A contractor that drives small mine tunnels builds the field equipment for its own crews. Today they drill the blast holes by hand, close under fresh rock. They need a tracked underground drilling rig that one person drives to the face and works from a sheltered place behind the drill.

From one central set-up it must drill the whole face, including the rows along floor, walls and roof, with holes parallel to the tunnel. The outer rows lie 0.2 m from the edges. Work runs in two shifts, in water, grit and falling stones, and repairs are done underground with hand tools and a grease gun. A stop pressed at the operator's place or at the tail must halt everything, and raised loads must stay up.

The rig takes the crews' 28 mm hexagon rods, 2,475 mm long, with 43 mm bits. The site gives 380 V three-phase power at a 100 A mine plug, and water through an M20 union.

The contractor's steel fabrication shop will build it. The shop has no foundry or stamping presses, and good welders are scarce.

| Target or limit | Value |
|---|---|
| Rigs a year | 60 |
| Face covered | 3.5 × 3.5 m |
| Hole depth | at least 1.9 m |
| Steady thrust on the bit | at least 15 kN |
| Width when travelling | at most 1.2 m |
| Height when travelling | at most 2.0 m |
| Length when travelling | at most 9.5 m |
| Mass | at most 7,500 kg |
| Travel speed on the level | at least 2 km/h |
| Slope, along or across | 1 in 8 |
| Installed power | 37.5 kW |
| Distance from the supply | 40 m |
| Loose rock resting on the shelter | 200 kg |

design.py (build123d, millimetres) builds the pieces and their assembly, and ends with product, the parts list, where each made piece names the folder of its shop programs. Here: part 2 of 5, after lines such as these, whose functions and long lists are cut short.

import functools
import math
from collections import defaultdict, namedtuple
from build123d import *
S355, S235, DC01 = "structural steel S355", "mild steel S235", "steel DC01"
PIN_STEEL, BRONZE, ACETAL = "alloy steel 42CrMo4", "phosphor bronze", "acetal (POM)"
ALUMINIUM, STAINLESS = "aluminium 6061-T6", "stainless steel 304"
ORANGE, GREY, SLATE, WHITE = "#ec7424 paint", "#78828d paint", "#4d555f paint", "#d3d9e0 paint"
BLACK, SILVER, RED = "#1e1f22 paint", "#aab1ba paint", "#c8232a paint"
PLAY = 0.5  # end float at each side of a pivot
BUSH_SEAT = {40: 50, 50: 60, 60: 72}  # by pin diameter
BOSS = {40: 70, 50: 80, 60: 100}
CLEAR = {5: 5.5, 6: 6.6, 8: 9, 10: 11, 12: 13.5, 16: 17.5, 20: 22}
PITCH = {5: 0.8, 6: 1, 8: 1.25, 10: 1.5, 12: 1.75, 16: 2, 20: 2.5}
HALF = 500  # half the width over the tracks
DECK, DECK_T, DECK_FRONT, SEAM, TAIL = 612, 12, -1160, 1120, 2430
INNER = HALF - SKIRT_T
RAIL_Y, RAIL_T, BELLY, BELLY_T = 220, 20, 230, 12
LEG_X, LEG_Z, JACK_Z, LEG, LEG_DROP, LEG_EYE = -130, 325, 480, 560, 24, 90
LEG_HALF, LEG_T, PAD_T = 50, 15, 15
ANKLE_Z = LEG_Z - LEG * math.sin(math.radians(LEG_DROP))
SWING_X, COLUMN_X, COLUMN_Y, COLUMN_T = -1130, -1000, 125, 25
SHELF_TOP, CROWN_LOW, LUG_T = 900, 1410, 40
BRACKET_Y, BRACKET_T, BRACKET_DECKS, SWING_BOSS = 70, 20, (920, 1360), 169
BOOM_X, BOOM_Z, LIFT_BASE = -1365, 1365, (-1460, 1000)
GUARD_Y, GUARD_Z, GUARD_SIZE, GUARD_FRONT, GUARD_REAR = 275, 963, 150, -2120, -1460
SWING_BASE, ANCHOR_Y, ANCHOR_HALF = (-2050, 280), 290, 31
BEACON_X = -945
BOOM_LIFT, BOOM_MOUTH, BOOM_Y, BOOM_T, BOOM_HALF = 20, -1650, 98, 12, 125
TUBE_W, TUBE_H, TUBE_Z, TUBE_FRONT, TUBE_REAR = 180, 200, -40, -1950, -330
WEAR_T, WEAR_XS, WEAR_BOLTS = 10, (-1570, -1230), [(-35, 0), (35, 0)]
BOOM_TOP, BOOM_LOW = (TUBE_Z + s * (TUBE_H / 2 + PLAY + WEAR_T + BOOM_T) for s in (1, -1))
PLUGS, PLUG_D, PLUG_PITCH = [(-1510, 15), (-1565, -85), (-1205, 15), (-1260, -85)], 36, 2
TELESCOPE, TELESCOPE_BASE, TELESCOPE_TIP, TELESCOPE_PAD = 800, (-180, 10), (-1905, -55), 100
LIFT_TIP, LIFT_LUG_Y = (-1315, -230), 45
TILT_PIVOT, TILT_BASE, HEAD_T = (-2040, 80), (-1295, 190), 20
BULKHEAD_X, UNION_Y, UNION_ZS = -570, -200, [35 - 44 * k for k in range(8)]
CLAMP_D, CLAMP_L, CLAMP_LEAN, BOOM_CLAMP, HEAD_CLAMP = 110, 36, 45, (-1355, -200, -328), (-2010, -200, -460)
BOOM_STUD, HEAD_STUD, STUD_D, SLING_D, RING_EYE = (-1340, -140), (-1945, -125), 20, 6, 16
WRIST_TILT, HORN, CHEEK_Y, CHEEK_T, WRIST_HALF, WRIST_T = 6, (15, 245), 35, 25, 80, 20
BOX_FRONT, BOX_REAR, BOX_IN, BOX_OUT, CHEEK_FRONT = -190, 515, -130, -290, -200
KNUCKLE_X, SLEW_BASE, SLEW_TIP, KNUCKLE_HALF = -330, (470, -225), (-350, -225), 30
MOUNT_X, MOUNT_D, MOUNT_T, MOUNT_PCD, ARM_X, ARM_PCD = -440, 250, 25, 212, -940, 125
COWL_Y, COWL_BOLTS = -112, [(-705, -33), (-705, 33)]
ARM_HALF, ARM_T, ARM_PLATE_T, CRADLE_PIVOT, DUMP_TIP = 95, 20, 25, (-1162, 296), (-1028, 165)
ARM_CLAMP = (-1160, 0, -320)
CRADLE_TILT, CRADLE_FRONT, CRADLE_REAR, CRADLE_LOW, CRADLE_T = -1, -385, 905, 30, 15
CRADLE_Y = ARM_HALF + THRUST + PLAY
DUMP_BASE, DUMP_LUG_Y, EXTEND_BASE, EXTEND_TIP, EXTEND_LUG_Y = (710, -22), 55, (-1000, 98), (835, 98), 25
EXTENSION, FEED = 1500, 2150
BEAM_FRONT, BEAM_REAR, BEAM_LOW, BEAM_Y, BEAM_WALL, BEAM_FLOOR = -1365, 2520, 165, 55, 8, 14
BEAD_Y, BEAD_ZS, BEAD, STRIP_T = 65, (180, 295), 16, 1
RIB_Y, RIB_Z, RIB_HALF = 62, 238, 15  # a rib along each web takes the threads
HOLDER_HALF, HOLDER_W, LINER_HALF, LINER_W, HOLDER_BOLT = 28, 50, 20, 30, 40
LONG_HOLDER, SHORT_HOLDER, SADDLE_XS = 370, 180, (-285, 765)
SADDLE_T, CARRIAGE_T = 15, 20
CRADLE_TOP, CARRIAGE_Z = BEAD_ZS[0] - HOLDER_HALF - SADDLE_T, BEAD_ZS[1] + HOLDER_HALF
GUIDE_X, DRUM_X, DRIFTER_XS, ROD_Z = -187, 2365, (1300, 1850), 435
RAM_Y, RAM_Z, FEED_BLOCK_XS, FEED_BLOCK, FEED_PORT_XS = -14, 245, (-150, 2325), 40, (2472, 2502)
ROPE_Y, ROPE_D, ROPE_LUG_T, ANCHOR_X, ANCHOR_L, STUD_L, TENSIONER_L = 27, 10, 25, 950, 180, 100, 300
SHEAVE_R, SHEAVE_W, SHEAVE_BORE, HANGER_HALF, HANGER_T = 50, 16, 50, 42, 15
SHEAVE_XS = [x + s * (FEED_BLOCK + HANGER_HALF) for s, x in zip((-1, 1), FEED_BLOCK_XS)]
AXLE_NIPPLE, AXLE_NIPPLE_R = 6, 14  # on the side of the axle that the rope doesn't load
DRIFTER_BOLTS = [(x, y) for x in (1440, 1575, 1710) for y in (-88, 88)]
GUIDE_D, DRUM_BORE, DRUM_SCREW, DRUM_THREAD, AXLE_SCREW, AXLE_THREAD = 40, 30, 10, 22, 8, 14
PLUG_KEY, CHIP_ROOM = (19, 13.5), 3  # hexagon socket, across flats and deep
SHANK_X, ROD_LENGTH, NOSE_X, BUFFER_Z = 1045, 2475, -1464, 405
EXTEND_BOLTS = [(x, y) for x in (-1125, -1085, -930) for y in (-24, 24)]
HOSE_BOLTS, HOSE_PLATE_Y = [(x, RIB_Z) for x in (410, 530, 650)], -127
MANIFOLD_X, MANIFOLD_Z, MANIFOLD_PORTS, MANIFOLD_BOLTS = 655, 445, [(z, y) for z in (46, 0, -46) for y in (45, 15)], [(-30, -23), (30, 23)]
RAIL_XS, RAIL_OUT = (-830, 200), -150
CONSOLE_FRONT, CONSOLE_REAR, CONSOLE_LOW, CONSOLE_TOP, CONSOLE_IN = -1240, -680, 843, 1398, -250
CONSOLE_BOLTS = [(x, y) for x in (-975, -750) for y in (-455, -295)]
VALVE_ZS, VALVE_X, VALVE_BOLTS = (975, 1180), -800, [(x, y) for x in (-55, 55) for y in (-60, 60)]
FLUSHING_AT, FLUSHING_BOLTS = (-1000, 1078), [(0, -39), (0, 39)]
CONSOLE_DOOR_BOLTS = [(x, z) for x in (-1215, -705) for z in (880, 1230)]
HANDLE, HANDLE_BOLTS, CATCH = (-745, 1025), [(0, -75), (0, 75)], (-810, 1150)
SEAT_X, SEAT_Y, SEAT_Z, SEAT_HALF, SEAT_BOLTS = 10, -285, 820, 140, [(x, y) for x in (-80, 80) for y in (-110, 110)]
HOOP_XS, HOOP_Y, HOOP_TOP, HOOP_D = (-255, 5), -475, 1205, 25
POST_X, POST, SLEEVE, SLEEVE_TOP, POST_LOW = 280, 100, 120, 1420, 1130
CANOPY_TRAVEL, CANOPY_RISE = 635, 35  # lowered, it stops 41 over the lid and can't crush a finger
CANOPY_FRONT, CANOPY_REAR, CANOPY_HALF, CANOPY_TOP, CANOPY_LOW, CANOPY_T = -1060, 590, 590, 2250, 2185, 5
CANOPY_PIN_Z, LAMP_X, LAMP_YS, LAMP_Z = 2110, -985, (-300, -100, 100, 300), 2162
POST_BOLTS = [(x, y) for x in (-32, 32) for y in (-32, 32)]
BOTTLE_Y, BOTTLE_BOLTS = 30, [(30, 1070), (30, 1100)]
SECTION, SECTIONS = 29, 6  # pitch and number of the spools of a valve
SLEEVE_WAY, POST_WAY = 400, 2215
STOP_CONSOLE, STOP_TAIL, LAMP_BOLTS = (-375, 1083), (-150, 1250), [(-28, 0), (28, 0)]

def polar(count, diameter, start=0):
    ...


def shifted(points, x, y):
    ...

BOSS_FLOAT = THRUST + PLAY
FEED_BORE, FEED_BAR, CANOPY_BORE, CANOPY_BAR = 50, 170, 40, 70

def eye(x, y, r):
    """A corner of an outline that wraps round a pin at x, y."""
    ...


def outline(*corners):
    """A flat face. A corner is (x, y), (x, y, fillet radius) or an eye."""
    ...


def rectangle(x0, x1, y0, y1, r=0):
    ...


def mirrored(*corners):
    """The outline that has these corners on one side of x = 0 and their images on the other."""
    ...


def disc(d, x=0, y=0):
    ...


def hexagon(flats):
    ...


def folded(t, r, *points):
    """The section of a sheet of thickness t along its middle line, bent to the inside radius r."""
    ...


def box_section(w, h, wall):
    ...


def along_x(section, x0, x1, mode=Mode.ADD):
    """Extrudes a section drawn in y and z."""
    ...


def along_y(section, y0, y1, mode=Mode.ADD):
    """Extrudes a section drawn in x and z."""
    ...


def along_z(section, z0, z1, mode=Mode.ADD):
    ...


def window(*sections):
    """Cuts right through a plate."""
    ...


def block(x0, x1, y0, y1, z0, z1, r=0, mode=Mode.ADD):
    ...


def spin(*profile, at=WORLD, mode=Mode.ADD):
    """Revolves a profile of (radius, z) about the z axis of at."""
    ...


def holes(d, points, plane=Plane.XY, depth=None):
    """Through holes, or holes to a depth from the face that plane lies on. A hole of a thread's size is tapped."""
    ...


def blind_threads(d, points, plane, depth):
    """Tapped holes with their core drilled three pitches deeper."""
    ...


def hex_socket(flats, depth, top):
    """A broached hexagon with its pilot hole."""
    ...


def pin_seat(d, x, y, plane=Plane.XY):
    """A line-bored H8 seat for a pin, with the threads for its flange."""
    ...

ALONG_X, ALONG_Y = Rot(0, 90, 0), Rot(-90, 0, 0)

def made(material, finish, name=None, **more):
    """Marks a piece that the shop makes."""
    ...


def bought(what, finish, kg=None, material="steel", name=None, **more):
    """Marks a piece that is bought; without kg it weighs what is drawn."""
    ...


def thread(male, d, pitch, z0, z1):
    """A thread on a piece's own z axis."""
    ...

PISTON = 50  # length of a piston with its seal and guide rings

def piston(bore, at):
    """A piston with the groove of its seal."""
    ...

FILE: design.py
@made(S355, SILVER)
def make_leg_side():
    with BuildPart() as part:
        extrude(outline(eye(0, 0, 48), (-60, 42), (130 - LEG, 42, 100), eye(-LEG, LEG_EYE, 44), eye(-LEG, 0, 44), (-60, -42)), LEG_T)
        holes(BOSS[40], [(0, 0)])
        pin_seat(40, -LEG, LEG_EYE)
        pin_seat(40, -LEG, 0)
    return part.part


@made(S355, SILVER)
def make_leg_web():
    with BuildPart() as part:
        extrude(rectangle(85 - LEG, -55, LEG_T - LEG_HALF, LEG_HALF - LEG_T), 10)
    return part.part


@made(S355, SILVER)
def make_foot_pad():
    with BuildPart() as part:
        extrude(rectangle(-120, 120, -90, 90, 10), PAD_T)
    return part.part


@made(S355, SILVER)
def make_foot_lug():
    with BuildPart() as part:
        extrude(outline((-70, PAD_T - ANKLE_Z), (70, PAD_T - ANKLE_Z), eye(0, 0, 40)), LEG_T)
        holes(40, [(0, 0)])
    return part.part


# ---------------------------------------------------------------- Pedestal and swing bracket
@made(S355, GREY)
def make_column_side():
    with BuildPart() as part:
        extrude(outline((-1150, DECK), (-740, DECK), (-740, 950), (-880, CROWN_LOW), (COLUMN_X, CROWN_LOW), (COLUMN_X, SHELF_TOP - LUG_T), (-1150, SHELF_TOP - LUG_T)), COLUMN_T)
    return part.part


@made(S355, GREY)
def make_column_web():
    with BuildPart() as part:
        extrude(rectangle(-COLUMN_Y, COLUMN_Y, DECK, CROWN_LOW), 20)
        window(rectangle(-50, 50, 660, 800, 40))  # hose way
    return part.part


@made(S355, GREY)
def make_column_shelf():
    y = COLUMN_Y + COLUMN_T
    with BuildPart() as part:
        extrude(outline((COLUMN_X, -y), (COLUMN_X, y), (SWING_X - 20, y), (SWING_X - 85, 50, 40), (SWING_X - 85, -50, 40), (SWING_X - 20, -y)), LUG_T)
        pin_seat(60, SWING_X, 0)
    return part.part


@made(S355, ORANGE)
def make_column_crown():
    y = COLUMN_Y + COLUMN_T
    with BuildPart() as part:
        extrude(outline((-880, -y, 20), (-880, y, 20), (COLUMN_X, y), eye(SWING_X, 0, 85), (COLUMN_X, -y)), LUG_T)
        pin_seat(60, SWING_X, 0)
        holes(8, [(BEACON_X, y) for y in (-42, 42)])
    return part.part


@made(S355, GREY)
def make_swing_anchor():
    y = COLUMN_Y + COLUMN_T
    with BuildPart() as part:
        extrude(outline((COLUMN_X + 5, y), (-790, y), (-790, y + 30), eye(SWING_X, ANCHOR_Y, 50), (COLUMN_X + 5, y + 40)), 20)
        pin_seat(40, SWING_X, ANCHOR_Y)
    return part.part


@made(S355, ORANGE)
def make_bracket_side():
    low, top = BRACKET_DECKS[0] - 10, BRACKET_DECKS[1] + 40
    with BuildPart() as part:
        extrude(outline((SWING_X + 70, low), (SWING_X + 70, top), (-1260, top), eye(BOOM_X, BOOM_Z, 75), (-1390, 1270, 60), (-1390, 1100, 60), eye(*LIFT_BASE, 70), (-1400, low)), BRACKET_T)
        holes(BOSS[60], [(BOOM_X, BOOM_Z)])
        pin_seat(50, *LIFT_BASE)
    return part.part


@made(S355, ORANGE)
def make_bracket_deck():
    with BuildPart() as part:
        extrude(rectangle(-130, 70, -BRACKET_Y, BRACKET_Y), 25)
        holes(BOSS[60], [(0, 0)])
    return part.part


@made(S355, ORANGE)
def make_bracket_web():
    with BuildPart() as part:
        extrude(rectangle(-BRACKET_Y, BRACKET_Y, BRACKET_DECKS[0] + 25, BRACKET_DECKS[1]), 20)
    return part.part


@made(S355, ORANGE)
def make_bracket_front():
    """Closes the bracket to a box, which carries the swing torque from the guard arms up to the boom."""
    with BuildPart() as part:
        extrude(rectangle(-BRACKET_Y, BRACKET_Y, BRACKET_DECKS[0] - 10, BOOM_Z - BOSS[60] / 2 - 10), BRACKET_T)
    return part.part


@made(S355, ORANGE)
def make_guard_arm():
    """The grease gun reaches the lift cylinder's pin between the two arms."""
    y0, y1, heel = BRACKET_Y + BRACKET_T, GUARD_Y - GUARD_SIZE / 2, SWING_X + 50
    with BuildPart() as part:
        extrude(outline((heel, y0), (heel, y0 + 20), (-1340, y1, 300), (-1700, y1), (-1700, y1 - 20), (-1410, y0)), 25)
    return part.part


@made(S355, ORANGE)
def make_swing_guard():
    with BuildPart() as part:
        along_x(box_section(GUARD_SIZE, GUARD_SIZE, 10), GUARD_FRONT, GUARD_REAR)
        pin_seat(40, SWING_BASE[0], SWING_BASE[1] - GUARD_Y)
    return part.part


@made(S355, ORANGE)
def make_guard_cap():
    with BuildPart() as part:
        extrude(rectangle(-GUARD_SIZE / 2, GUARD_SIZE / 2, -GUARD_SIZE / 2, GUARD_SIZE / 2, 20), 6)
    return part.part


# ---------------------------------------------------------------- Boom
def plug_thread(male, x, y, z0, z1):
    return {**thread(male, PLUG_D, PLUG_PITCH, z0, z1), "from": [x, y, z0], "to": [x, y, z1]}


@made(S355, ORANGE, threads=[plug_thread(False, *at, 0, BOOM_T) for at in PLUGS])
def make_boom_side():
    with BuildPart() as part:
        extrude(outline((BOOM_MOUTH, BOOM_TOP), (BOOM_MOUTH, BOOM_LOW), (-220, BOOM_LOW, 150), eye(0, 0, BOOM_TOP)), BOOM_T)
        holes(120, [(0, 0)])
        holes(TELESCOPE_PAD, [TELESCOPE_BASE])
        holes(PLUG_D, PLUGS)
    return part.part


@made(S355, ORANGE)
def make_telescope_pad():  # let flush into the boom's side
    with BuildPart() as part:
        extrude(disc(TELESCOPE_PAD), BOOM_T)
        pin_seat(40, 0, 0)
    return part.part


@made(S355, ORANGE)
def make_foot_eye():
    length = BOOM_HALF - BRACKET_Y - BRACKET_T - BOSS_FLOAT
    with BuildPart() as part:
        spin((0, -length), (59, -length), (60, 1 - length), (60, -2), (58, 0), (0, 0))
        pin_seat(60, 0, 0)
    return part.part


def boom_chord(rear):
    extrude(rectangle(BOOM_MOUTH, rear, -BOOM_Y, BOOM_Y), BOOM_T)
    holes(CLEAR[8], [p for x in WEAR_XS for p in shifted(WEAR_BOLTS, x, 0)])


@made(S355, ORANGE)
def make_boom_top():
    with BuildPart() as part:
        boom_chord(-130)
    return part.part


@made(S355, ORANGE)
def make_boom_bottom():
    with BuildPart() as part:
        boom_chord(-270)
    return part.part


@made(S355, ORANGE)
def make_boom_collar():
    y = BOOM_Y + BOOM_T
    with BuildPart() as part:
        extrude(rectangle(-y - 15, y + 15, BOOM_LOW - 15, BOOM_TOP + 15, 12), 15)
        window(rectangle(-y, y, BOOM_LOW, BOOM_TOP))
    return part.part


@made(S355, ORANGE)
def make_lift_lug():
    with BuildPart() as part:
        extrude(outline((-1600, BOOM_LOW), (-1600, BOOM_LOW - 12), eye(*LIFT_TIP, 60), (-1245, BOOM_LOW)), 20)
        pin_seat(50, *LIFT_TIP)
    return part.part


@made(BRONZE, "bronze")
def make_wear_pad():
    with BuildPart() as part:
        extrude(rectangle(-60, 60, -68, 68, 8), WEAR_T)
        holes(8, WEAR_BOLTS)
    return part.part


@made(BRONZE, "bronze", threads=[plug_thread(True, 0, 0, -4, -15)])
def make_guide_plug():
    r, tip = PLUG_D / 2, TUBE_W / 2 + PLAY - BOOM_Y - BOOM_T  # the tip is faced to suit the tube
    with BuildPart() as part:
        spin((0, tip), (r - 3, tip), (r - 2, tip + 1), (r - 2, -15), (r, -13), (r, -4), (r - 2, -4), (r - 2, 0), (27.5, 0), (27.5, 6), (26, 7.5), (0, 7.5))
        hex_socket(*PLUG_KEY, 7.5)
    return part.part


@made(S355, ORANGE)
def make_hose_bulkhead():
    y = -BOOM_Y - BOOM_T
    with BuildPart() as part:
        extrude(outline((y, UNION_ZS[0] + 28), (UNION_Y - 35, UNION_ZS[0] + 28, 15), (UNION_Y - 35, UNION_ZS[-1] - 28, 15), (UNION_Y + 35, UNION_ZS[-1] - 28, 15), (y, BOOM_LOW)), 15)
        holes(CLEAR[20], [(UNION_Y, z) for z in UNION_ZS])
    return part.part


@bought("bulkhead hose union M20, with swaged ferrules", "zinc steel", threads=[thread(True, 20, PITCH[20], 0, -36)])
def make_hose_union():
    with BuildPart() as part:
        spin((5, -85), (8, -85), (8, -36), (10, -36), (10, 0), (13, 0), (13, 75), (5, 75))
        along_z(hexagon(27) - disc(10), 0, 14)
    return part.part


@made(S235, ORANGE)
def make_hose_ring():
    with BuildPart() as part:
        along_x(disc(CLAMP_D) - disc(CLAMP_D - 16), -CLAMP_L / 2, CLAMP_L / 2)
    return part.part


@made(S235, ORANGE)
def make_hanger_stud():
    with BuildPart() as part:
        along_z(disc(STUD_D), 0, 5 - UNION_Y - BOOM_Y - BOOM_T)
    return part.part


@made(S235, ORANGE)
def make_stud_cap():
    with BuildPart() as part:
        extrude(disc(STUD_D + 16), 6)
    return part.part


@made(S355, ORANGE)
def make_boom_hanger():
    """A strap from a stud down to the crown of the first hose ring."""
    seat, (x, z), half = Pos(BOOM_CLAMP[0], BOOM_CLAMP[2]) * Rot(0, 0, CLAMP_LEAN), BOOM_STUD, 15
    left, right = [tuple((seat * Pos(u, CLAMP_D / 2)).position)[:2] for u in (-half, half)]
    with BuildPart() as part:
        extrude(outline(left, right, (x + half, z), (x - half, z)) + disc(STUD_D + 16, x, z), 10)
        holes(STUD_D + 0.2, [BOOM_STUD])
    return part.part


@made(S355, ORANGE)
def make_ring_lug():
    """Stands on the crown of the second hose ring."""
    with BuildPart() as part:
        extrude(outline((-16, 0), (16, 0), eye(0, CLAMP_D / 2 + RING_EYE, 16)) - disc(CLAMP_D), 10)
        holes(14, [(0, CLAMP_D / 2 + RING_EYE)])
    return part.part


@bought("wire rope sling 6 with two swaged eyes", "blackened steel")
def make_ring_sling():
    """Lets the ring swing, so that the two loops share their slack between telescope and wrist."""
    r = SLING_D / 2
    eyes = [Vector(HEAD_STUD[0], 0, HEAD_STUD[1]), Vector(HEAD_CLAMP[0], 0, HEAD_CLAMP[2] + CLAMP_D / 2 + RING_EYE + 16.7)]
    sizes, way = (STUD_D / 2 + r + 0.05, 14), (eyes[1] - eyes[0]).normalized()
    with BuildPart() as part:
        for at, size in zip(eyes, sizes):
            with Locations(Pos(at) * Rot(90, 0, 0)):
                Torus(size, r)
        extrude(Plane(eyes[0] + way * sizes[0], z_dir=way) * disc(SLING_D - 0.5), (eyes[1] - eyes[0]).length - sum(sizes))
    return part.part


@made(S355, ORANGE)
def make_inner_boom():
    with BuildPart() as part:
        along_x(box_section(TUBE_W, TUBE_H, 10), TUBE_FRONT, TUBE_REAR)
        holes(44, [(TELESCOPE_TIP[0], TELESCOPE_TIP[1] - TUBE_Z)], Plane.XZ)
    return part.part


@made(S355, ORANGE)
def make_head_plate():
    back = BOOM_MOUTH - 15
    with BuildPart() as part:
        extrude(outline(eye(*TILT_PIVOT, 95), (-2112, -62, 30), (-2025, -150, 20), (back, -162), (back, 108, 6), (-1340, 108, 40), eye(*TILT_BASE, 58), (-1700, 316, 200), (-1985, 378, 90)), HEAD_T)
        pin_seat(60, *TILT_PIVOT)
        pin_seat(50, *TILT_BASE)
        pin_seat(40, *TELESCOPE_TIP)
        holes(42, [(-1915, 297)])  # lifting hole
    return part.part


@made(S355, ORANGE)
def make_head_tie():
    with BuildPart() as part:
        extrude(rectangle(-1430, -1355, -TUBE_W / 2, TUBE_W / 2), 6)
    return part.part


# ---------------------------------------------------------------- Wrist
@made(S355, ORANGE)
def make_wrist_cheek():
    with BuildPart() as part:
        extrude(outline((CHEEK_FRONT, -WRIST_HALF), (-40, -WRIST_HALF, 60), eye(0, 0, 72), eye(*HORN, 55), (-100, WRIST_HALF), (CHEEK_FRONT, WRIST_HALF)), CHEEK_T)
        holes(BOSS[60], [(0, 0)])
        pin_seat(50, *HORN)
    return part.part


@made(S355, ORANGE)
def make_wrist_web():
    with BuildPart() as part:
        extrude(rectangle(-CHEEK_Y, CHEEK_Y, -WRIST_HALF, WRIST_HALF), CHEEK_T)
    return part.part


@made(S355, ORANGE)
def make_wrist_plate():
    with BuildPart() as part:
        extrude(outline(eye(KNUCKLE_X, 0, 60), (-312, -125), (-285, -190, 30), (BOX_FRONT, BOX_OUT, 20), (BOX_REAR, BOX_OUT, 10), (BOX_REAR, BOX_IN, 10),
                        (-225, BOX_IN, 10), (-225, -84, 10), (-110, -84), (-110, 84), (-230, 84, 60)), WRIST_T)
        pin_seat(50, KNUCKLE_X, 0)
        pin_seat(40, *SLEW_BASE)
    return part.part


@made(S355, ORANGE)
def make_box_front():
    with BuildPart() as part:
        extrude(rectangle(BOX_FRONT + 10, BOX_REAR - 10, -WRIST_HALF, WRIST_HALF), 10)
        window(rectangle(-115, 420, -45, 45, 12))
    return part.part


@made(S355, ORANGE)
def make_box_back():
    with BuildPart() as part:
        extrude(rectangle(60, BOX_REAR - 10, -WRIST_HALF, WRIST_HALF), 8)
    return part.part


@made(S355, ORANGE)
def make_knuckle_arm():
    face = MOUNT_X + MOUNT_T
    hollow = [(-336, -172, 30), (-290, -110, 40)]  # clears the head plate with the feed tilted down and swung left
    with BuildPart() as part:
        extrude(outline((face, 100), (face, -110), eye(*SLEW_TIP, 45), *hollow, eye(KNUCKLE_X, 0, 55)), 20)
        holes(BOSS[50], [(KNUCKLE_X, 0)])
        pin_seat(40, *SLEW_TIP)
    return part.part


@made(S355, ORANGE)
def make_roll_mount():
    with BuildPart() as part:
        extrude(disc(MOUNT_D), MOUNT_T)
        holes(CLEAR[12], polar(10, MOUNT_PCD))
        holes(80, [(0, 0)])
    return part.part


ACTUATOR = "helical rotary actuator, 360 degrees, 7 kNm at 210 bar, with load-holding valve"


@bought(ACTUATOR, SLATE, kg=52)
def make_roll_housing():
    with BuildPart() as part:
        spin((0, 0), (MOUNT_D / 2, 0), (MOUNT_D / 2, 20), (MOUNT_D / 2 - 2, 22), (90, 22), (90, 430), (97, 434), (97, 474), (94, 477), (55.1, 477), (55.1, 420), (78, 420), (78, 60), (35.1, 60), (35.1, 15), (0, 15),
             at=Pos(MOUNT_X, 0, 0) * Rot(0, -90, 0))
        block(-770, -640, COWL_Y, -79, -45, 45, 3)
        holes(12, polar(10, MOUNT_PCD), Plane.YZ.offset(MOUNT_X), 23)
        holes(8, COWL_BOLTS, Plane.XZ.offset(-COWL_Y), 18)
    return part.part


@bought(ACTUATOR, SLATE, kg=24)
def make_roll_shaft():
    with BuildPart() as part:
        spin((0, 15.5), (35, 15.5), (35, 395), (70, 395), (70, 419.5), (55, 419.5), (55, 477.5), (92, 477.5), (92, MOUNT_X - ARM_X), (0, MOUNT_X - ARM_X), at=Pos(MOUNT_X, 0, 0) * Rot(0, -90, 0))
        holes(16, polar(8, ARM_PCD, 22.5), Plane.YZ.offset(ARM_X), 22)
    return part.part


@made(S235, ORANGE)
def make_roll_cowl():
    y = COWL_Y - 1.5
    with BuildPart() as part:
        along_x(folded(3, 4, (-70, 103), (y, 60), (y, -60), (-70, -103)), -868, -502)
        holes(CLEAR[8], COWL_BOLTS, Plane.XZ.offset(-COWL_Y), 5)
    return part.part


@made(S355, ORANGE)
def make_arm_plate():
    with BuildPart() as part:
        extrude(outline((-ARM_HALF, 100), (-ARM_HALF, -ARM_HALF, ARM_HALF), (ARM_HALF, -ARM_HALF, ARM_HALF), (ARM_HALF, 100)), ARM_PLATE_T)
        holes(CLEAR[16], polar(8, ARM_PCD, 22.5))
    return part.part


@made(S355, ORANGE)
def make_arm_cheek():
    face = ARM_X - ARM_PLATE_T
    with BuildPart() as part:
        extrude(outline((face, 10), (face, 100), (ARM_X - 4, 100), (-965, 195, 90), eye(*CRADLE_PIVOT, 65), (-1140, 140, 150), (-1048, 40, 40), (-1048, 10)), ARM_T)
        holes(BOSS[60], [CRADLE_PIVOT])
        pin_seat(40, *DUMP_TIP)
    return part.part


@made(S235, ORANGE)
def make_arm_shell():
    r = ARM_HALF - 5
    with BuildPart() as part:
        along_x(folded(10, r - 5, (-r, 10), (-r, -r), (r, -r), (r, 10)), -1048, ARM_X - ARM_PLATE_T)
    return part.part


@made(S355, ORANGE)
def make_arm_web():
    with BuildPart() as part:
        extrude(rectangle(0, 85, ARM_T - ARM_HALF, ARM_HALF - ARM_T), 12)
    return part.part


@made(S355, ORANGE)
def make_arm_hanger():
    x, _, z = ARM_CLAMP
    seat = z + CLAMP_D / 2
    with BuildPart() as part:
        extrude(outline((-1000, -ARM_HALF), (-1045, -ARM_HALF), (-1060, -125), (-1125, -130, 25), (-1130, -165), (x - 14, -175, 15), (x - 14, seat), (x + 14, seat), (x + 14, -200), (-1125, -195), (-1110, -212, 25), (-1045, -205, 35)), 12)
    return part.part


# ---------------------------------------------------------------- Cradle
@made(S355, ORANGE)
def make_cradle_side():
    with BuildPart() as part:
        extrude(outline((CRADLE_FRONT, CRADLE_TOP), (CRADLE_FRONT, CRADLE_LOW), (-85, CRADLE_LOW), eye(0, 0, 68), (100, CRADLE_LOW), (CRADLE_REAR - 55, CRADLE_LOW, 40), (CRADLE_REAR, 100), (CRADLE_REAR, CRADLE_TOP)), CRADLE_T)
        pin_seat(60, 0, 0)
        pin_seat(40, *EXTEND_TIP)
    return part.part


@made(S355, ORANGE)
def make_cradle_doubler():
    with BuildPart() as part:
        extrude(outline((-105, 126, 15), (-100, 50, 60), eye(0, 0, 60), (115, 60, 60), (115, 126, 15)), 10)
        pin_seat(60, 0, 0)
        window(rectangle(-35, 55, 90, 106, 8))
    return part.part


@made(S355, ORANGE)
def make_cradle_floor():
    with BuildPart() as part:
        extrude(rectangle(110, CRADLE_REAR - 80, -CRADLE_Y, CRADLE_Y), 10)
    return part.part


@made(S355, ORANGE)
def make_cradle_tie():
    with BuildPart() as part:
        extrude(rectangle(CRADLE_FRONT, -120, -CRADLE_Y, CRADLE_Y), 10)
    return part.part


@made(S355, ORANGE)
def make_dump_lug():
    with BuildPart() as part:
        extrude(outline((DUMP_BASE[0] - 65, CRADLE_LOW), eye(*DUMP_BASE, 45), (DUMP_BASE[0] + 110, CRADLE_LOW)), 20)
        pin_seat(40, *DUMP_BASE)
    return part.part


def holder_bolts(length):
    return (-length / 2 + 25, length / 2 - 25) if length == SHORT_HOLDER else (-length / 2 + 25, 40, length / 2 - 25)


@made(S355, ORANGE)
def make_saddle():
    with BuildPart() as part:
        extrude(rectangle(-LONG_HOLDER / 2, LONG_HOLDER / 2, -35, 35, 5), SADDLE_T)
        holes(10, [(x, 0) for x in holder_bolts(LONG_HOLDER)])
    return part.part


@made(S355, ORANGE)
def make_saddle_rib():
    with BuildPart() as part:
        extrude(outline((0, 0), (24, 0), (24, -15), (10, -95), (0, -95)), 10)
    return part.part


@made(ALUMINIUM, "aluminium", "Holder {}")
def make_holder(length):
    """y runs outward from the middle of the guide bead."""
    with BuildPart() as part:
        along_x(rectangle(0, HOLDER_W, -HOLDER_HALF, HOLDER_HALF, 2) - rectangle(-1, LINER_W, -LINER_HALF, LINER_HALF), -length / 2, length / 2)
        holes(CLEAR[10], [(x, HOLDER_BOLT) for x in holder_bolts(length)])
        holes(CLEAR[5], [(0, 0)], Plane.XZ)
    return part.part


@made(ACETAL, "black plastic", "Liner {}")
def make_liner(length):
    tip, h = BEAD + STRIP_T * math.sqrt(2) + 0.3, LINER_HALF - 0.1
    with BuildPart() as part:
        along_x(outline((2, h), (LINER_W, h), (LINER_W, -h), (2, -h), (2, 2 - tip), (tip, 0), (2, tip - 2)), -length / 2, length / 2)
        holes(5, [(0, 0)], Plane.XZ)
    return part.part


# ---------------------------------------------------------------- Feed
BEAD_PORTS = [(y, z) for y in (-BEAD_Y, BEAD_Y) for z in BEAD_ZS]
ANCHOR_BOLTS = [(ANCHOR_X + x, ROPE_Y) for x in (-36, 0, 36)]
RAIL_BOLTS = [(x + u, RIB_Z) for x in RAIL_XS for u in (-35, 35)]


def beam_section():
    """An open channel with a square guide bead, set on its corner, at each edge."""
    def bead(z):
        return [(BEAM_Y + 2, z - BEAD / 2), (BEAD_Y, z - BEAD, 1.5), (BEAD_Y + BEAD, z, 1.5), (BEAD_Y, z + BEAD, 1.5), (BEAM_Y + 2, z + BEAD / 2)]
    low, high = BEAD_ZS
    inside, rib = BEAM_Y - BEAM_WALL, [(BEAM_Y, RIB_Z - RIB_HALF - 4), (RIB_Y, RIB_Z - RIB_HALF), (RIB_Y, RIB_Z + RIB_HALF), (BEAM_Y, RIB_Z + RIB_HALF + 4)]
    return mirrored((BEAM_Y - 8, BEAM_LOW), (BEAM_Y - 1, low - BEAD / 2), *bead(low), (BEAM_Y, low + BEAD / 2), *rib, (BEAM_Y, high - BEAD / 2), *bead(high), (inside, high + BEAD / 2, 2), (inside, BEAM_LOW + BEAM_FLOOR, 4))


@made(ALUMINIUM, "aluminium")
def make_feed_beam():
    web, depth = Plane.XZ.offset(RIB_Y), RIB_Y - BEAM_Y + BEAM_WALL + 1
    with BuildPart() as part:
        along_x(beam_section(), BEAM_FRONT, BEAM_REAR)
        for x in (BEAM_FRONT, BEAM_REAR):
            blind_threads(10, BEAD_PORTS, Plane.YZ.offset(x), 28)
        holes(12, EXTEND_BOLTS, Plane.XY.offset(BEAM_LOW), BEAM_FLOOR + 1)
        holes(CLEAR[12], ANCHOR_BOLTS, Plane.XY.offset(BEAM_LOW), BEAM_FLOOR + 1)
        holes(10, HOSE_BOLTS, web, depth)
        holes(8, RAIL_BOLTS, web, depth)
        holes(22, [(x, RIB_Z) for x in FEED_PORT_XS], web, depth)  # the feed cylinder's hoses
        ways = [(x - s * AXLE_NIPPLE_R, RAM_Z) for s, x in zip((-1, 1), SHEAVE_XS)]
        holes(CLEAR[12], ways, Plane.XZ.offset(-RIB_Y), depth)  # the grease gun reaches the sheaves when the drifter is right back
    return part.part


STRIP_LENGTH = (BEAM_REAR - BEAM_FRONT) / 3  # three lengths to a bead


@made(STAINLESS, "stainless steel")
def make_wear_strip():
    """Hooks round three corners of a bead."""
    r, lip = BEAD + STRIP_T / math.sqrt(2), 5.5
    with BuildPart() as part:
        along_x(folded(STRIP_T, 1.2, (-lip, r - lip), (0, r), (r, 0), (0, -r), (-lip, lip - r)), -STRIP_LENGTH / 2, STRIP_LENGTH / 2)
    return part.part


@made(S355, ORANGE)
def make_front_plate():
    with BuildPart() as part:
        extrude(mirrored((60, 140, 10), (88, 165, 10), (88, 490, 10)), 20)
        holes(CLEAR[10], BEAD_PORTS)
        holes(BUSH_SEAT[GUIDE_D], [(0, ROD_Z)])
    return part.part


@made(S355, ORANGE)
def make_nose_cheek():
    face = BEAM_FRONT - 20
    with BuildPart() as part:
        extrude(outline((face, 175), (face, 480), (NOSE_X, 480), (NOSE_X, 320), (face - 12, 175)), 10)
    return part.part


BUFFER_BOLTS = [(y, BUFFER_Z - 35) for y in (-42, 42)]


@made(S355, ORANGE)
def make_nose_plate():
    with BuildPart() as part:
        extrude(rectangle(-78, 78, 325, 480), 12)
        holes(56, [(0, ROD_Z)])
        holes(10, BUFFER_BOLTS)
    return part.part


@bought("rubber feed buffer 170, bonded to a steel plate", "black rubber", kg=1.8, material="rubber NR")
def make_nose_buffer():
    with BuildPart() as part:
        spin((0, 0), (85, 0), (85, 56, 34), (0, 56))
        holes(56, [(0, ROD_Z - BUFFER_Z)])
        holes(CLEAR[10], shifted(BUFFER_BOLTS, 0, -BUFFER_Z))
        holes(20, shifted(BUFFER_BOLTS, 0, -BUFFER_Z), Plane.XY.offset(56), 46)
    return part.part


@made(S355, ORANGE)
def make_rear_plate():
    with BuildPart() as part:
        extrude(rectangle(-88, 88, 160, 318, 8), 20)
        holes(CLEAR[10], BEAD_PORTS)
        holes(CLEAR[16], [(RAM_Y, RAM_Z)])
    return part.part


@made(S235, ORANGE)
def make_rear_guard():
    with BuildPart() as part:
        along_x(folded(4, 6, (-84, 190), (-84, 314), (84, 314), (84, 190)), BEAM_REAR + 20, BEAM_REAR + 100)
    return part.part


@made(S355, ORANGE)
def make_extension_foot():
    with BuildPart() as part:
        extrude(rectangle(-1145, -910, -45, 45, 8), 12)
        holes(CLEAR[12], EXTEND_BOLTS)
    return part.part


@made(S355, ORANGE)
def make_extension_lug():
    x, top = EXTEND_BASE[0], BEAM_LOW - 12
    with BuildPart() as part:
        extrude(outline((x - 65, top), eye(*EXTEND_BASE, 44), (x + 44, top)), 15)
        pin_seat(40, *EXTEND_BASE)
    return part.part


FEED_RAM = "hydraulic feed cylinder 50/32, stroke 1075, 210 bar, fed through the rod, with load-holding valve"
FEED_BLOCK_BOLTS = [(x, RAM_Y) for x in (-22, 22)]
FEED_GLAND = FEED_BLOCK_XS[1] - FEED_BLOCK


@bought(FEED_RAM, SLATE)
def make_feed_barrel():
    front, rear = FEED_BLOCK_XS
    with BuildPart() as part:
        along_x(disc(60, RAM_Y, RAM_Z), front, rear)
        for x in FEED_BLOCK_XS:
            block(x - FEED_BLOCK, x + FEED_BLOCK, RAM_Y - 30.5, RAM_Y + 30.5, RAM_Z - 31, CARRIAGE_Z, 3)
            holes(12, shifted(FEED_BLOCK_BOLTS, x, 0), Plane.XY.offset(CARRIAGE_Z), 26)
        along_x(disc(FEED_BORE, RAM_Y, RAM_Z), front + FEED_BLOCK, FEED_GLAND - FEED / 2 - PISTON - 20, Mode.SUBTRACT)
        along_x(disc(FEED_BORE, RAM_Y, RAM_Z), FEED_GLAND - FEED / 2 - PISTON, FEED_GLAND, Mode.SUBTRACT)
        along_x(disc(9, RAM_Y, RAM_Z), front + FEED_BLOCK, FEED_GLAND, Mode.SUBTRACT)
        along_x(disc(32.2, RAM_Y, RAM_Z), FEED_GLAND, rear + FEED_BLOCK, Mode.SUBTRACT)
    return part.part


@bought(FEED_RAM, "chrome")
def make_feed_rod():
    start = FEED_GLAND - FEED / 2 - PISTON
    with BuildPart() as part:
        along_x(disc(32, RAM_Y, RAM_Z), start, BEAM_REAR)
        piston(FEED_BORE, Pos(start, RAM_Y, RAM_Z) * ALONG_X)
        block(FEED_PORT_XS[0] - 16, BEAM_REAR, RAM_Y - 30, RAM_Y + 30, RAM_Z - 30, RAM_Z + 30, 2)  # ports and valve
        holes(16, [(RAM_Y, RAM_Z)], Plane.YZ.offset(BEAM_REAR), 32)
    return part.part


def carriage(*xs):
    """A plate that rides on a pair of holders at each x."""
    y = BEAD_Y + HOLDER_W
    extrude(rectangle(xs[0] - SHORT_HOLDER / 2, xs[-1] + SHORT_HOLDER / 2, -y - 4, y + 4, 8), CARRIAGE_T)
    holes(10, [(x + u, s * (BEAD_Y + HOLDER_BOLT)) for x in xs for u in holder_bolts(SHORT_HOLDER) for s in (-1, 1)])


@made(S355, ORANGE)
def make_guide_carriage():
    with BuildPart() as part:
        carriage(GUIDE_X)
        holes(CLEAR[12], shifted(FEED_BLOCK_BOLTS, FEED_BLOCK_XS[0], 0))
    return part.part

@made(S355, ORANGE)
def make_guide_post():
    foot = CARRIAGE_Z + CARRIAGE_T
    with BuildPart() as part:
        extrude(mirrored((80, foot), (80, foot + 20), (45, ROD_Z - 35), (45, ROD_Z + 60, 20)), 20)
        holes(BUSH_SEAT[GUIDE_D], [(0, ROD_Z)])
    return part.part


@made(S355, ORANGE)
def make_drum_carriage():
    with BuildPart() as part:
        carriage(DRUM_X)
        holes(CLEAR[12], shifted(FEED_BLOCK_BOLTS, FEED_BLOCK_XS[1], 0))
        holes(24, [(DRUM_X + 15, 0)])
    return part.part


@made(S355, ORANGE)
def make_drum_axle():
    r = DRUM_BORE / 2 - 0.2
    with BuildPart() as part:
        spin((0, -CARRIAGE_T), (11, -CARRIAGE_T), (12, 1 - CARRIAGE_T), (12, 0), (22, 0), (22, 55), (r, 55), (r, 204), (r - 1, 205), (0, 205))
        blind_threads(DRUM_SCREW, [(0, 0)], Plane.XY.offset(205), DRUM_THREAD)
    return part.part


@made(ACETAL, "black plastic")
def make_hose_drum():
    with BuildPart() as part:
        spin((DRUM_BORE / 2, 0), (110, 0), (110, 8), (85, 14), (85, 135), (110, 141), (110, 149), (DRUM_BORE / 2, 149))
    return part.part


@made(S355, BLACK)
def make_drum_washer():
    with BuildPart() as part:
        extrude(disc(50), 5)
        holes(CLEAR[10], [(0, 0)])
    return part.part


@made(S355, ORANGE)
def make_sheave_hanger():
    """The block at the barrel's end bears on its edge."""
    with BuildPart() as part:
        extrude(outline((-HANGER_HALF, CARRIAGE_Z - RAM_Z), (-HANGER_HALF, -HANGER_HALF, 12), (HANGER_HALF, -HANGER_HALF, 12), (HANGER_HALF, CARRIAGE_Z - RAM_Z)), HANGER_T)
        holes(SHEAVE_BORE + 0.2, [(0, 0)])
    return part.part


@made(BRONZE, "bronze")
def make_sheave():
    bore, root, rim, half, groove = SHEAVE_BORE / 2, SHEAVE_R - ROPE_D / 2, SHEAVE_R + ROPE_D / 2, SHEAVE_W / 2, 0.55 * ROPE_D
    with BuildPart() as part:
        spin((bore, -half), (rim, -half), (rim, -groove), (root, -groove, groove), (root, groove, groove), (rim, groove), (rim, half), (bore, half))
    return part.part


@made(S355, ORANGE)
def make_sheave_axle():
    """Welded through its hanger; z = 0 is the middle of the sheave."""
    r, top = SHEAVE_BORE / 2 - 0.1, SHEAVE_W / 2 + PLAY
    with BuildPart() as part:
        spin((0, -top - HANGER_T), (r - 1, -top - HANGER_T), (r, 1 - top - HANGER_T), (r, top - 0.5), (r - 0.5, top), (0, top))
        blind_threads(AXLE_SCREW, [(0, 0)], Plane.XY.offset(top), AXLE_THREAD)
        holes(AXLE_NIPPLE, [(0, AXLE_NIPPLE_R)], Plane.XY.offset(top), AXLE_NIPPLE)
        holes(AXLE_NIPPLE - PITCH[AXLE_NIPPLE], [(0, AXLE_NIPPLE_R)], Plane.XY.offset(top), top + 4)
        holes(3, [(0, 0)], Plane.XZ.offset(-r), r - AXLE_NIPPLE_R)  # grease outlet
    return part.part


@bought("flush grease nipple DIN 3405 A M6", "zinc steel", threads=[thread(True, AXLE_NIPPLE, PITCH[AXLE_NIPPLE], 0, -5.5)])
def make_flush_nipple():
    with BuildPart() as part:
        along_z(disc(AXLE_NIPPLE), -5.5, 0)
        along_z(hexagon(7), 0, 3)
        spin((0, 1.5), (2.5, 3), (0, 3), mode=Mode.SUBTRACT)
    return part.part


@made(S355, BLACK)
def make_sheave_washer():
    with BuildPart() as part:
        extrude(disc(SHEAVE_BORE + 14), 3)
        holes(CLEAR[AXLE_SCREW], [(0, 0), (0, AXLE_NIPPLE_R)])
    return part.part


@made(S355, "zinc steel")
def make_rope_anchor():
    with BuildPart() as part:
        block(-ANCHOR_L / 2, ANCHOR_L / 2, -16, 16, 0, 32)
        holes(12, [(x - ANCHOR_X, 0) for x, _ in ANCHOR_BOLTS])
        for x in (-ANCHOR_L / 2, ANCHOR_L / 2):
            blind_threads(16, [(0, RAM_Z - SHEAVE_R - BEAM_LOW - BEAM_FLOOR)], Plane.YZ.offset(x), 26)
    return part.part


@bought("stud terminal M16, swaged on a 10 wire rope", "zinc steel", threads=[thread(True, 16, PITCH[16], 0, -22)])
def make_rope_stud():
    with BuildPart() as part:
        spin((0, -22), (8, -22), (8, 0), (9, 0), (9, STUD_L - 8), (6, STUD_L), (0, STUD_L))
        along_z(hexagon(24), 0, 8)
    return part.part


@bought("rigging screw M16 with tommy hole and lock nuts, 110 of take-up, swaged on a 10 wire rope", "zinc steel", threads=[thread(True, 16, PITCH[16], 0, -22)])
def make_rope_tensioner():
    with BuildPart() as part:
        spin((0, -22), (8, -22), (8, 70), (11.5, 70), (11.5, 200), (8, 200), (8, 225), (9, 225), (9, TENSIONER_L - 8), (6, TENSIONER_L), (0, TENSIONER_L))
        for z in (0, 62, 200):
            along_z(hexagon(24), z, z + 8)
        holes(7, [(0, 135)], Plane.XZ)
        holes(7, [(0, 135)], Plane.YZ)
    return part.part


@made(S355, ORANGE)
def make_drifter_carriage():
    with BuildPart() as part:
        carriage(*DRIFTER_XS)
        holes(16, DRIFTER_BOLTS)
    return part.part


@made(S355, ORANGE)
def make_rope_lug():
    with BuildPart() as part:
        block(0, ROPE_LUG_T, ROPE_Y - 16, ROPE_Y + 16, RAM_Z + SHEAVE_R - 18, CARRIAGE_Z)
        holes(16, [(ROPE_Y, RAM_Z + SHEAVE_R)], Plane.YZ)
    return part.part


DRIFTER = "hydraulic drifter 13 kW with rotation motor 325 Nm, 38 mm shank"


@bought(DRIFTER, BLACK, kg=98)
def make_drifter_body():
    foot = CARRIAGE_Z + CARRIAGE_T - ROD_Z
    with BuildPart() as part:
        spin((0, 1190), (42, 1190), (58, 1225), (58, 1320), (0, 1320), at=ALONG_X)  # front head
        along_x(rectangle(-88, 88, -80, 84, 40), 1320, 1410)  # gear housing
        along_x(rectangle(-62, 62, foot + 5, 68, 16), 1410, 1860)  # intermediate part and cylinder
        along_x(rectangle(-74, 74, -74, 74, 22), 1860, 1950)  # back head
        block(1415, 1735, -106, 106, foot, foot + 25, 10)
        along_x(disc(80, 0, 62), 1410, 1600)  # orbit motor
        for y in (-64, 64):
            along_x(disc(22, y, 48), 1400, 1870)  # side bolts
        for s in (-1, 1):
            spin((0, 50), (52, 50), (52, 104, 26), (0, 104), at=Pos(1795, 0, -10) * Rot(-90 * s, 0, 0))  # accumulators
        holes(CLEAR[16], DRIFTER_BOLTS, Plane.XY.offset(foot), 26)
        spin((0, 1190), (19.1, 1190), (19.1, 1329.5), (45, 1329.5), (45, 1400.5), (20, 1400.5), (20, 1560), (26, 1560), (26, 1720), (20, 1720), (20, 1850), (0, 1850), at=ALONG_X, mode=Mode.SUBTRACT)
    return part.part


@bought(DRIFTER, "steel")
def make_impact_piston():
    with BuildPart() as part:
        spin((0, 1402), (20, 1402), (20, 1560), (26, 1560), (26, 1680), (20, 1680), (20, 1810), (0, 1810), at=ALONG_X)
    return part.part


@bought(DRIFTER, "steel", threads=[{"male": True, "d": 38, "pitch": 12.7, "from": [SHANK_X, 0, 0], "to": [SHANK_X + 80, 0, 0]}])
def make_drifter_shank():
    with BuildPart() as part:
        spin((0, SHANK_X), (19, SHANK_X), (19, 1330), (44, 1330), (44, 1400), (0, 1400), at=ALONG_X)
    return part.part


def rope_thread(male, d, x0, x1):
    return {"male": male, "d": d, "pitch": 12.7, "from": [x0, 0, 0], "to": [x1, 0, 0]}


@bought("coupling sleeve R38 to R28", "blackened steel", threads=[rope_thread(False, 38, 80, 0), rope_thread(False, 28, -80, 0)])
def make_rod_coupling():
    with BuildPart() as part:
        spin((14, -80), (22, -80), (27, -70), (27, 76), (24, 80), (19, 80), (19, 0), (14, 0), at=ALONG_X)
    return part.part


@bought("drill rod hex 28 x 2475, R28 ends", "steel", threads=[rope_thread(True, 28, 0, -80), rope_thread(True, 28, -ROD_LENGTH, 35 - ROD_LENGTH)])
def make_drill_rod():
    with BuildPart() as part:
        along_x(disc(28), -ROD_LENGTH, 0)
        along_x(hexagon(28.1), 60 - ROD_LENGTH, -100)
        holes(8.8, [(0, 0)], Plane.YZ)  # flushing hole
    return part.part


@bought("button bit 43, R28", "#b08d3c paint", threads=[rope_thread(False, 28, 35, 0)])
def make_drill_bit():
    with BuildPart() as part:
        spin((3, -62), (15, -62), (21.5, -55), (19, -25), (19, 35), (14, 35), (14, 0), (3, 0), at=ALONG_X)
        with Locations(*[(-60, y, z) for y, z in polar(5, 21)]):
            Sphere(4.2)
    return part.part


@made(S355, ORANGE)
def make_hose_spacer():
    with BuildPart() as part:
        block(380, 680, -12.5, 12.5, 0, -HOSE_PLATE_Y - RIB_Y)
        holes(CLEAR[10], [(x, 0) for x, _ in HOSE_BOLTS])
    return part.part


@made(S355, ORANGE)
def make_hose_plate():
    with BuildPart() as part:
        extrude(outline((385, 220, 5), (700, 220, 5), (722, 300), (722, 515, 10), (580, 515, 10), (580, 372, 10), (365, 372, 5)), 10)
        holes(CLEAR[10], HOSE_BOLTS)
        holes(8, shifted(MANIFOLD_BOLTS, MANIFOLD_X, MANIFOLD_Z))
    return part.part


@made(S355, "zinc steel")
def make_hose_manifold():
    with BuildPart() as part:
        block(-50, 50, -70, 70, 0, 60)
        holes(14, MANIFOLD_PORTS, Plane.YZ)
        for x in (-50, 50):
            holes(16, MANIFOLD_PORTS, Plane.YZ.offset(x), 20)
        holes(CLEAR[8], MANIFOLD_BOLTS)
    return part.part


def hoop(span, height, d, r):
    """A tube bent to a U that stands on z = 0, from x = 0 to span."""
    with BuildLine(Plane.XZ) as path:
        FilletPolyline((0, 0), (0, height), (span, height), (span, 0), radius=r)
    sweep(disc(d) - disc(d - 5), path.line)


@made(S235, ORANGE)
def make_feed_rail():
    with BuildPart() as part:
        hoop(RAIL_XS[1] - RAIL_XS[0], -RAIL_OUT - RIB_Y - 6, 25, 50)
    return part.part


@made(S235, ORANGE)
def make_rail_foot():
    with BuildPart() as part:
        extrude(rectangle(-48, 48, -17, 17, 6), 6)
        holes(CLEAR[8], [(-35, 0), (35, 0)])
        holes(12.5, [(0, 0)])  # vent
    return part.part


# ---------------------------------------------------------------- Console and seat
CONSOLE_T, CONSOLE_OUT = 4, -HALF + 3
CONSOLE_FLOOR = CONSOLE_LOW + 6
CONSOLE_ROOF = [(CONSOLE_FRONT, 1322), (-1100, CONSOLE_TOP), (-930, CONSOLE_TOP), (-705, 1318), (CONSOLE_REAR, 1255)]
BASE_FRONT, BASE_REAR = -1007, -716


@made(S355, GREY)
def make_base_side():
    with BuildPart() as part:
        extrude(outline((DECK_FRONT + 5, DECK), (BASE_REAR, DECK), (BASE_REAR, CONSOLE_LOW - 10), (BASE_FRONT, CONSOLE_LOW - 10), (BASE_FRONT, 705, 20)), 6)
    return part.part


@made(S355, GREY)
def make_base_grille():
    with BuildPart() as part:
        extrude(rectangle(-INNER + 6, CONSOLE_IN - 6, DECK, CONSOLE_LOW - 10), 6)
        window(*[rectangle(y, y + 14, z, z + 36, 7) for y in range(-450, -280, 32) for z in (640, 690, 740)])
    return part.part


@made(S355, GREY)
def make_base_top():
    with BuildPart() as part:
        extrude(rectangle(BASE_FRONT, BASE_REAR, -INNER, CONSOLE_IN), 10)
        holes(10, CONSOLE_BOLTS)
    return part.part


@made(S235, WHITE)
def make_console_floor():
    with BuildPart() as part:
        extrude(rectangle(CONSOLE_FRONT, CONSOLE_REAR, CONSOLE_OUT, CONSOLE_IN + 4), 6)
        holes(CLEAR[10], CONSOLE_BOLTS)
    return part.part


@made(S235, WHITE)
def make_console_wall():
    with BuildPart() as part:
        extrude(outline((CONSOLE_FRONT, CONSOLE_FLOOR), *CONSOLE_ROOF, (CONSOLE_REAR, CONSOLE_FLOOR)), 10)
        holes(10, [p for z in VALVE_ZS for p in shifted(VALVE_BOLTS, VALVE_X, z)])
        holes(8, shifted(FLUSHING_BOLTS, *FLUSHING_AT))
    return part.part


@made(S235, WHITE)
def make_console_roof():
    """Roof and rear face, with a window for the levers of each valve bank."""
    line = [(CONSOLE_FRONT + 2, 1319), (-1099, CONSOLE_TOP - 3), (-931, CONSOLE_TOP - 3), (-708, 1316), (CONSOLE_REAR - 3, 1254), (CONSOLE_REAR - 3, CONSOLE_FLOOR)]
    with BuildPart() as part:
        along_y(folded(CONSOLE_T, 6, *line), CONSOLE_OUT, CONSOLE_IN - 6)
        for z in VALVE_ZS:
            along_x(rectangle(-470, -280, z - 25, z + 35, 8), CONSOLE_REAR - 10, CONSOLE_REAR + 10, Mode.SUBTRACT)
        holes(CLEAR[6], shifted(LAMP_BOLTS, *STOP_CONSOLE), Plane.YZ.offset(CONSOLE_REAR), 10)
        holes(16.5, [STOP_CONSOLE], Plane.YZ.offset(CONSOLE_REAR), 10)
    return part.part


@made(S235, WHITE)
def make_console_stile():
    with BuildPart() as part:
        extrude(rectangle(-20, 20, CONSOLE_FLOOR, 1250), 8)
        holes(6, [(0, z) for x, z in CONSOLE_DOOR_BOLTS if x == CONSOLE_DOOR_BOLTS[0][0]])
    return part.part


@made(DC01, WHITE)
def make_console_door():
    with BuildPart() as part:
        extrude(outline((CONSOLE_FRONT, CONSOLE_LOW, 25), *[(*p, 20) for p in CONSOLE_ROOF], (CONSOLE_REAR, CONSOLE_LOW, 10)), 3)
        holes(CLEAR[6], CONSOLE_DOOR_BOLTS + shifted(HANDLE_BOLTS, *HANDLE) + shifted([(-24, 0), (24, 0)], *CATCH))
    return part.part


@bought("bridge handle 150", "black plastic", material="PA6-GF30")
def make_door_handle():
    with BuildPart() as part:
        along_x(outline((-88, 0), (-88, 42, 18), (88, 42, 18), (88, 0), (62, 0), (62, 28, 8), (-62, 28, 8), (-62, 0)), -11, 11)
        holes(6, HANDLE_BOLTS, Plane.XY, 14)
    return part.part


@bought("lever handle with rose", "#3b4a66 plastic", material="PA6-GF30")
def make_console_lever():
    with BuildPart() as part:
        block(-34, 34, -18, 18, 0, 16, 8)
        block(-2, 14, 0, 105, 16, 26, 5)
        holes(6, [(-24, 0), (24, 0)], Plane.XY, 14)
    return part.part


SPOOL_ZS = [35 + SECTION * k for k in range(SECTIONS)]


@bought("hydraulic lever valve bank, 6 sections with port reliefs, mid-inlet and carry-over, 80 L/min, 250 bar", BLACK, kg=24, material="cast iron")
def make_valve_bank():
    """Stands on z = 0; the levers point along x."""
    with BuildPart() as part:
        block(-70, 70, -75, 75, 0, 15, 6)
        for z in SPOOL_ZS:
            block(-75, 75, -40, 40, z - 13, z + 13, 3)
            spin((0, 60), (5, 60), (5, 165), (11, 170), (11, 198, 8), (0, 198), at=Pos(0, 5, z) * ALONG_X)
        block(-60, 60, -35, 35, 15, 215, 3)
        holes(CLEAR[10], VALVE_BOLTS)
    return part.part


@bought("flushing valve for water and air, 2 x 2/2, 16 bar, opened by oil pilot", "brass", kg=3.5, material="brass CW617N")
def make_flushing_valve():
    with BuildPart() as part:
        block(-45, 45, -48, 48, 0, 10, 6)
        block(-45, 45, -30, 30, 10, 100, 4)
        holes(CLEAR[8], FLUSHING_BOLTS)
    return part.part


def station(half):
    """A box with a mushroom button."""
    block(-half, half, -34, 34, 0, 32, 8)
    spin((0, 32), (11, 32), (11, 42), (20, 42), (20, 54, 7), (0, 54))
    holes(6, LAMP_BOLTS, Plane.XY, 14)


@bought("emergency stop station, mushroom button, 2 NC, 24 V", "#d01f1f plastic", kg=0.2, material="PA6")
def make_stop_button():
    with BuildPart() as part:
        station(38)
    return part.part


@bought("control station, 24 V: emergency stop with 2 NC, start and stop buttons for the pump motor and for flushing", "#d01f1f plastic", kg=0.5, material="PA6")
def make_control_station():
    with BuildPart() as part:
        station(105)
        for x in (-80, -48, 48, 80):
            along_z(disc(26, x), 32, 42)
    return part.part


@made(S235, SLATE)
def make_seat_box():
    with BuildPart() as part:
        along_y(folded(4, 6, (SEAT_X - 128, DECK), (SEAT_X - 128, SEAT_Z - 2), (SEAT_X + 130, SEAT_Z - 2)), SEAT_Y - SEAT_HALF, SEAT_Y + SEAT_HALF)
        holes(CLEAR[8], shifted(SEAT_BOLTS, SEAT_X, SEAT_Y), Plane.XY.offset(SEAT_Z), 6)
    return part.part


@made(S235, SLATE)
def make_seat_side():
    with BuildPart() as part:
        extrude(outline((SEAT_X - 130, DECK), (SEAT_X - 130, SEAT_Z, 10), (SEAT_X + 130, SEAT_Z), (SEAT_X + 130, DECK)), 4)
    return part.part


@bought("low-back pan seat, vinyl", "#3c86c8 plastic", kg=6, material="PVC")
def make_seat():
    with BuildPart() as part:
        along_y(outline((-165, 18, 25), (-165, 92, 35), (0, 78, 200), (75, 85, 40), (105, 275, 20), (150, 275, 20), (135, 18, 30)), -172, 172)
        along_x(mirrored((172, 18, 30), (172, 275, 50)), -200, 200, Mode.INTERSECT)
        for y in (-110, 110):
            block(-110, 100, y - 15, y + 15, 0, 22)
        holes(8, SEAT_BOLTS, Plane.XY, 20)
    return part.part


@made(S355, ORANGE)
def make_seat_hoop():
    with BuildPart() as part:
        hoop(HOOP_XS[1] - HOOP_XS[0], HOOP_TOP - DECK - 8, HOOP_D, 55)
    return part.part


@made(S235, ORANGE)
def make_hoop_foot():
    with BuildPart() as part:
        extrude(rectangle(-38, 38, -18, 18, 6), 8)
        holes(10.5, [(0, 0)])  # vent
    return part.part


@bought("powder fire extinguisher 3 kg with bracket", RED, kg=5.5)
def make_extinguisher():
    """The bracket's back lies on x = 0."""
    with BuildPart() as part:
        spin((0, 1125), (62, 1125, 12), (62, 1468, 50), (15, 1468), (15, 1500), (0, 1500), at=Pos(-78, 0, 0))
        along_y(outline((-130, 1505), (-130, 1515), (-70, 1535), (-62, 1535), (-62, 1495), (-90, 1495)), -9, 9)
        block(-4, 0, -22, 22, 1055, 1400)
        for z in (1135, 1290):
            along_z(disc(130, -78, 0), z, z + 30)
            block(-30, 0, -20, 20, z, z + 30)
        holes(CLEAR[8], shifted(BOTTLE_BOLTS, -BOTTLE_Y, 0), Plane.YZ, 6)
    return part.part


@bought("red LED beacon 24 V 3 W", "#e0262b plastic", kg=0.3, material="PC")
def make_beacon():
    with BuildPart() as part:
        block(-14, 14, -54, 54, 0, 6, 12)
        spin((0, 0), (27, 0), (27, 88, 8), (0, 88))
        holes(CLEAR[8], [(0, -42), (0, 42)])
    return part.part


# ---------------------------------------------------------------- Canopy
@made(S355, SILVER)
def make_post_sleeve():
    with BuildPart() as part:
        along_z(box_section(SLEEVE, SLEEVE, 8), BELLY + BELLY_T, SLEEVE_TOP)
        holes(8, BOTTLE_BOLTS, Plane.YZ.offset(-SLEEVE / 2), 15)
        holes(45, [(0, SLEEVE_WAY)], Plane.YZ.offset(-SLEEVE / 2), 15)
    return part.part


@made(S355, SILVER)
def make_canopy_post():
    with BuildPart() as part:
        along_z(box_section(POST, POST, 6), POST_LOW, CANOPY_TOP - CANOPY_T)
        holes(34, [(0, CANOPY_PIN_Z)], Plane.XZ)
        holes(22, [(0, POST_WAY)], Plane.YZ.offset(-POST / 2), 10)
    return part.part


CANOPY_RAM = f"hydraulic cylinder {CANOPY_BORE}/25, stroke {CANOPY_TRAVEL}, 210 bar, foot flange, with load-holding valve"
CANOPY_GLAND = 1150


@bought(CANOPY_RAM, SLATE)
def make_canopy_barrel():
    foot, floor = BELLY + BELLY_T, CANOPY_GLAND - CANOPY_TRAVEL - PISTON
    with BuildPart() as part:
        block(-46, 46, -46, 46, foot, foot + 20, 10)
        spin((0, foot), (25, foot), (25, CANOPY_GLAND + 60), (12.6, CANOPY_GLAND + 60), (12.6, CANOPY_GLAND), (CANOPY_BORE / 2, CANOPY_GLAND), (CANOPY_BORE / 2, floor), (0, floor))
        holes(10, POST_BOLTS, Plane.XY.offset(foot), 21)
    return part.part
